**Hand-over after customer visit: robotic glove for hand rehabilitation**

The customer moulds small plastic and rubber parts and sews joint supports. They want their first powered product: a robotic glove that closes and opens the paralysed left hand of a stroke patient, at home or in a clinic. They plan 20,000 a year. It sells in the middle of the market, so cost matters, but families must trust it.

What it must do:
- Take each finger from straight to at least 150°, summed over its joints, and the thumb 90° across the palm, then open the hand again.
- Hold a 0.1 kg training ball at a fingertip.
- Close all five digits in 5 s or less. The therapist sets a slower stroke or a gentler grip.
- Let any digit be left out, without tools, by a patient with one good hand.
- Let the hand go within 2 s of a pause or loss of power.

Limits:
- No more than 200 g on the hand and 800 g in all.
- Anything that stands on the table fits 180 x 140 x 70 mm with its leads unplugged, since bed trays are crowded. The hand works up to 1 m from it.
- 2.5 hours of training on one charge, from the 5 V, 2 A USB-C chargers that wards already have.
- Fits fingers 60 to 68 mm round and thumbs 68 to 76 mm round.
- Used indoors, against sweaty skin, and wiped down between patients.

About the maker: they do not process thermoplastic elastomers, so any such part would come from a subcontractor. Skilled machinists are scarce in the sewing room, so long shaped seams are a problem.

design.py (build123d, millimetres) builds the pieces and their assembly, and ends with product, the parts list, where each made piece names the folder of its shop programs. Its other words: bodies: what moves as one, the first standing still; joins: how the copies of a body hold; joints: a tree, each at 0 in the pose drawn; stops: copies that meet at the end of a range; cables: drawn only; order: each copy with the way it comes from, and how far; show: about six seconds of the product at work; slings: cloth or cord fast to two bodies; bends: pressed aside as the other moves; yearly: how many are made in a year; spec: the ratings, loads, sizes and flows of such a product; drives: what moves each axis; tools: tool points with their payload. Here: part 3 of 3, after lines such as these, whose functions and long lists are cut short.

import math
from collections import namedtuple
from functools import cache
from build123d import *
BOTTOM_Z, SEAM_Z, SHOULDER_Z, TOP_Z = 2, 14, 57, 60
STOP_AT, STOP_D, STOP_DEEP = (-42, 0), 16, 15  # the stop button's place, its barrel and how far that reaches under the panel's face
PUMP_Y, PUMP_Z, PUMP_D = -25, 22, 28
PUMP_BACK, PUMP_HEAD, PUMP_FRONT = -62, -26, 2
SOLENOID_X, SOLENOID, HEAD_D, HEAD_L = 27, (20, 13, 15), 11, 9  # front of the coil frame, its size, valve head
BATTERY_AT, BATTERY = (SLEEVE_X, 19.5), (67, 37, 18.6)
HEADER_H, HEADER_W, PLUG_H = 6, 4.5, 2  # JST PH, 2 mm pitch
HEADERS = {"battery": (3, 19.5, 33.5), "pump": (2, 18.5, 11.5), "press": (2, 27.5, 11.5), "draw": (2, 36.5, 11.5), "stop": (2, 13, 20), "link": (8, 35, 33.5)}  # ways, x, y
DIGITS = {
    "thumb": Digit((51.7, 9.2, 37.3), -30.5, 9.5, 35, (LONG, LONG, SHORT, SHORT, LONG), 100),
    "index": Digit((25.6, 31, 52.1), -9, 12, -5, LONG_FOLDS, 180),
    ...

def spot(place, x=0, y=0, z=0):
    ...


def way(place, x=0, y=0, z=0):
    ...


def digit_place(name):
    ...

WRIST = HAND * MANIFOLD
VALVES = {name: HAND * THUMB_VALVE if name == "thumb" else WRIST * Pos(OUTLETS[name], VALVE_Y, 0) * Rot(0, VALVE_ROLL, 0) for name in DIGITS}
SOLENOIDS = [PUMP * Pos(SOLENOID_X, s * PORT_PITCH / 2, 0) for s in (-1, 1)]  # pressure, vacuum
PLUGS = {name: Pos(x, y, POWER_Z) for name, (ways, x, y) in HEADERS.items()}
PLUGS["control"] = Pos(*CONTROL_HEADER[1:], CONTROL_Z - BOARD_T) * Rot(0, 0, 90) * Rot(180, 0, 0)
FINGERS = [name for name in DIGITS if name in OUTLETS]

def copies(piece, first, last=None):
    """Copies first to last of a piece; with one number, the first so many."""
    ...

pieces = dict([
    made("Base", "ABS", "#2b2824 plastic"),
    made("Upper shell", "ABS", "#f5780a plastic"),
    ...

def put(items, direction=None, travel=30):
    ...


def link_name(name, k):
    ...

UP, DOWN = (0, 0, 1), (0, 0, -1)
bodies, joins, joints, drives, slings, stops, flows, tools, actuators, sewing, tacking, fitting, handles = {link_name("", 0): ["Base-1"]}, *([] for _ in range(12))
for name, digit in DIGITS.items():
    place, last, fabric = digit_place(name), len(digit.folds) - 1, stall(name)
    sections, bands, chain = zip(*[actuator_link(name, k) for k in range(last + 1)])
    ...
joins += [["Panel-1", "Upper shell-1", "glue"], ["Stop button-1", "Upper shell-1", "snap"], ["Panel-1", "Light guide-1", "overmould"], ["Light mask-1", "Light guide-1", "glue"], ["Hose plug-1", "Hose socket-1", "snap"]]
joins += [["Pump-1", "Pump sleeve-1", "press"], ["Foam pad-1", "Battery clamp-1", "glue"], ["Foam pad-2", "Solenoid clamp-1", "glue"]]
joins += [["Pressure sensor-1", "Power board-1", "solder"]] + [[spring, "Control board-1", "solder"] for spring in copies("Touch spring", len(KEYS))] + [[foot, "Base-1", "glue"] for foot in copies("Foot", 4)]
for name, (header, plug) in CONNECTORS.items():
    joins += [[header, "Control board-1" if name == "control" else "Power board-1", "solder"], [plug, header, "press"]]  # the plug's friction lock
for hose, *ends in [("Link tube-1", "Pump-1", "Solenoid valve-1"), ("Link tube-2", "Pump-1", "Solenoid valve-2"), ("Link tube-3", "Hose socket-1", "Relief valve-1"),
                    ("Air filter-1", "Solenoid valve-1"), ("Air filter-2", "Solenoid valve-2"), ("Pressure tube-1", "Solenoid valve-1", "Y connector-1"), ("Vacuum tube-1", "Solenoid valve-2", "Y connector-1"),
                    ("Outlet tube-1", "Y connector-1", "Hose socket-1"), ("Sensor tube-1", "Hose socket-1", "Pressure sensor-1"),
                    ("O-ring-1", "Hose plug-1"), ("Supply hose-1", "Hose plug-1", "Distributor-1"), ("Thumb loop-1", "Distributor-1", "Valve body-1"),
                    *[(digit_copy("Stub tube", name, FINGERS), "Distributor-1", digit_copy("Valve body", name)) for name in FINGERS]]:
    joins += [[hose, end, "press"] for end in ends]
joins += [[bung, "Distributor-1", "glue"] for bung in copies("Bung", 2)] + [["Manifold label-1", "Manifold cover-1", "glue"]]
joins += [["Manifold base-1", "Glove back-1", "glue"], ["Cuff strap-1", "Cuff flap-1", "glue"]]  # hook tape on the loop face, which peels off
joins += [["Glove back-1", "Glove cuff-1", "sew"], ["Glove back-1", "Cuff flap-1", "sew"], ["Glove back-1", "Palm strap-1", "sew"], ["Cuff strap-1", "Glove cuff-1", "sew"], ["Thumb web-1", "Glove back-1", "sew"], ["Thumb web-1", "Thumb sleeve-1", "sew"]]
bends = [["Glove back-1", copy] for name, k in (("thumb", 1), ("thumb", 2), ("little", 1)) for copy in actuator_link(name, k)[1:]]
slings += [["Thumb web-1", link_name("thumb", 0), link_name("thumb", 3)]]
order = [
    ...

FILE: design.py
    {"group": "distributor", "steps": [put("Distributor-1"), put("Bung-1", way(WRIST, x=-1), 10), put("Bung-2", way(WRIST, x=1), 10), put(copies("Stub tube", 4), way(WRIST, y=1), 15),
                                       *[put(f"@{name} valve", way(WRIST, y=1), 15) for name in FINGERS], put(["Supply hose-1", "Thumb loop-1"], way(WRIST, y=-1), 15)]},
    {"group": "manifold", "steps": [put("Manifold base-1"), *[put(copy, way(WRIST, z=1), 20) for copy in ("@distributor", "Manifold cover-1", "Manifold label-1")], put(copies("Small screw", 9, 10), way(WRIST, z=-1), 15),
                                    *[put(f"{name.title()} tube-1", way(WRIST, y=1), 15) for name in FINGERS]]},
    {"group": "hose plug", "steps": [put("Hose plug-1"), put("O-ring-1", (-1, 0, 0), 10)]},
    {"group": "glove", "steps": [put("Glove back-1"), put(["Glove cuff-1", "Cuff flap-1"], DOWN), put("Cuff strap-1", DOWN), put("Thumb web-1", (0, 1, 0)), *sewing, put("Palm strap-1", DOWN), *tacking, *fitting,
                                 put("Thumb tube-1", way(digit_place("thumb"), y=-1), 15), put("@thumb valve", way(VALVES["thumb"], y=-1), 15),
                                 put("@manifold", way(WRIST, y=-1), 60), *handles, put("@hose plug", (-1, 0, 0), 20)]},
    {"put": ["@glove"], "path": [[12, 0, 0], [0, 0, 80]]},
]


def lead(d, finish, start, start_way, plug, pin, *through):
    """A wire from a terminal to one way of a plug."""
    points = [(start, start_way), *through, (spot(PLUGS[plug], pin, 0, HEADER_H + PLUG_H), way(PLUGS[plug], z=-1))]
    return {"d": d, "finish": finish, "through": [[link_name("", 0), list(at), list(direction)] for at, direction in points]}


def hand(share, names=DIGITS):
    return {j["name"]: round(share * j["range"][1] * (0.6 if "thumb" in j["name"] else 1), 1) for j in joints if "flexes" in j and j["name"].split()[0] in names}


POLES = (("red plastic", -1), ("black plastic", 1))
product = {
    "name": "Pneumatic hand rehabilitation robotic glove",
    "yearly": 20000,
    "pieces": pieces,
    "bodies": bodies,
    "joins": joins,
    "joints": joints,
    "stops": stops,
    "slings": slings,
    "bends": bends,
    "drives": drives,
    "tools": tools,
    # Rails: USB-C 5 V 2 A feeds the boost charger; the pack gives 7.4 V (6 to 8.4), 1.3 A at most, through a 2 A fuse; 3.3 V, 85 mA, for the control board.
    # Pump, 0.7 A (1.5 A starting): MOSFET Q1, two-way plug, 24 AWG. Pressure and vacuum solenoids, 0.2 A each: Q2 and Q3, two-way plugs, 26 AWG.
    # Stop button, 1.1 A: two-way plug, 24 AWG. It breaks the feed of Q1, Q2 and Q3, whatever the control program does.
    # Pack thermistor: third wire of the battery plug, to the charger. Keys, LEDs and timing: control board, on the eight-way lead.
    # Pressure sensor, 3.3 V, 3 mA: on the power board, teed off the hose socket; its signal takes the lead's eighth core to the microcontroller's converter.
    # It governs every stroke, however many hand valves are open: the pump is pulsed so that the pressure follows a ramp of 1 to 9 s, and stops at the chosen level,
    # 20 to 100 kPa in nine steps, or at -40 kPa when it opens the hand. A pressure that does not follow the ramp ends the session.
    # To close the hand, the pump and both solenoids are on; to open it, the pump alone. With no current the glove lies on the vacuum solenoid's open tail
    # and blows down through the pump's flap valves and the pressure solenoid in under a second: pause, stop button, power key, watchdog, fuse and a flat pack all let the hand go.
    # Vacuum, though, fades only through the relief valve's bleed.
    # The relief valve backs the sensor up, and opens below the pump's stall. The program of the microcontroller is not part of this design.
    "cables": [
        *[lead(1.4, finish, (BATTERY_AT[0] + BATTERY[0] / 2, 27 + pin, 19), (1, 0, 0), "battery", pin, ((12, 30 + pin, 28 + pin), (1, 0.3, 0))) for finish, pin in (("white plastic", -2), ("black plastic", 0), ("red plastic", 2))],
        *[lead(1.4, finish, (PUMP_BACK - 3, PUMP_Y + 9 * s, PUMP_Z + 1), UP, "pump", s, ((-56, PUMP_Y + 9 * s + 3, 41), (1, 0.3, 0)), ((-4, -13 + s, 39), (1, 0.1, -0.1)), ((14 - s, 1, 35), (0.5, 1, -0.5))) for finish, s in POLES],
        *[lead(1.2, finish, spot(SOLENOIDS[k], SOLENOID[0] - 2.5 + 0.8 * s, 0, SOLENOID[2] / 2), UP, name, s, ((45 + 1.6 * k + 0.8 * s, -12 + 2 * k, 37.5 - 2 * k), (0, 1, 0)), ((HEADERS[name][1] + 3 + s, 5, 32), (-0.5, 1, -0.6)))
          for k, name in enumerate(("press", "draw")) for finish, s in POLES],
        *[lead(1.4, finish, (STOP_AT[0] - 1, STOP_AT[1] + 3 * s, TOP_Z - STOP_DEEP - 2.5), (-1, 0, 0), "stop", s, ((-55 + s, 12, 42), (0, 1, 0)), ((-20, 27 - s, 43 + s), (1, -0.1, 0))) for finish, s in POLES],
        lead(4, "grey plastic", spot(PLUGS["link"], z=HEADER_H + PLUG_H), UP, "control", 0,  # eight cores; the loop lets the lid be lifted and unplugged
             ((22, 41, 36), (-1, 0.5, 0.1)), ((-4, 47, 39), (-1, 0, 0)), ((-22, 34, 38), (0, -1, -0.2)), ((-14, 14, 29), (0.45, -1, -0.1))),
    ],
    "order": order,
    "show": [
        {"move": hand(0.7), "seconds": 1.8},
        {"move": hand(0), "seconds": 1.5},
        {"move": {f"{name} valve": 90 for name in ("middle", "ring", "little")}, "seconds": 0.7},
        {"move": hand(0.7, ("thumb", "index")), "seconds": 1.2},
        {"move": hand(0), "seconds": 1},
    ],
    # 5.5 W is the mean of a session, with the pump on for three quarters of the time and both solenoids for half of it.
    "spec": {"grams": 690, "volts": 7.4, "watts": 5.5, "run_hours": 2.5, "flows": flows, "loads": [{"in": "Distributor-1", "bar": 1.5}]},
}
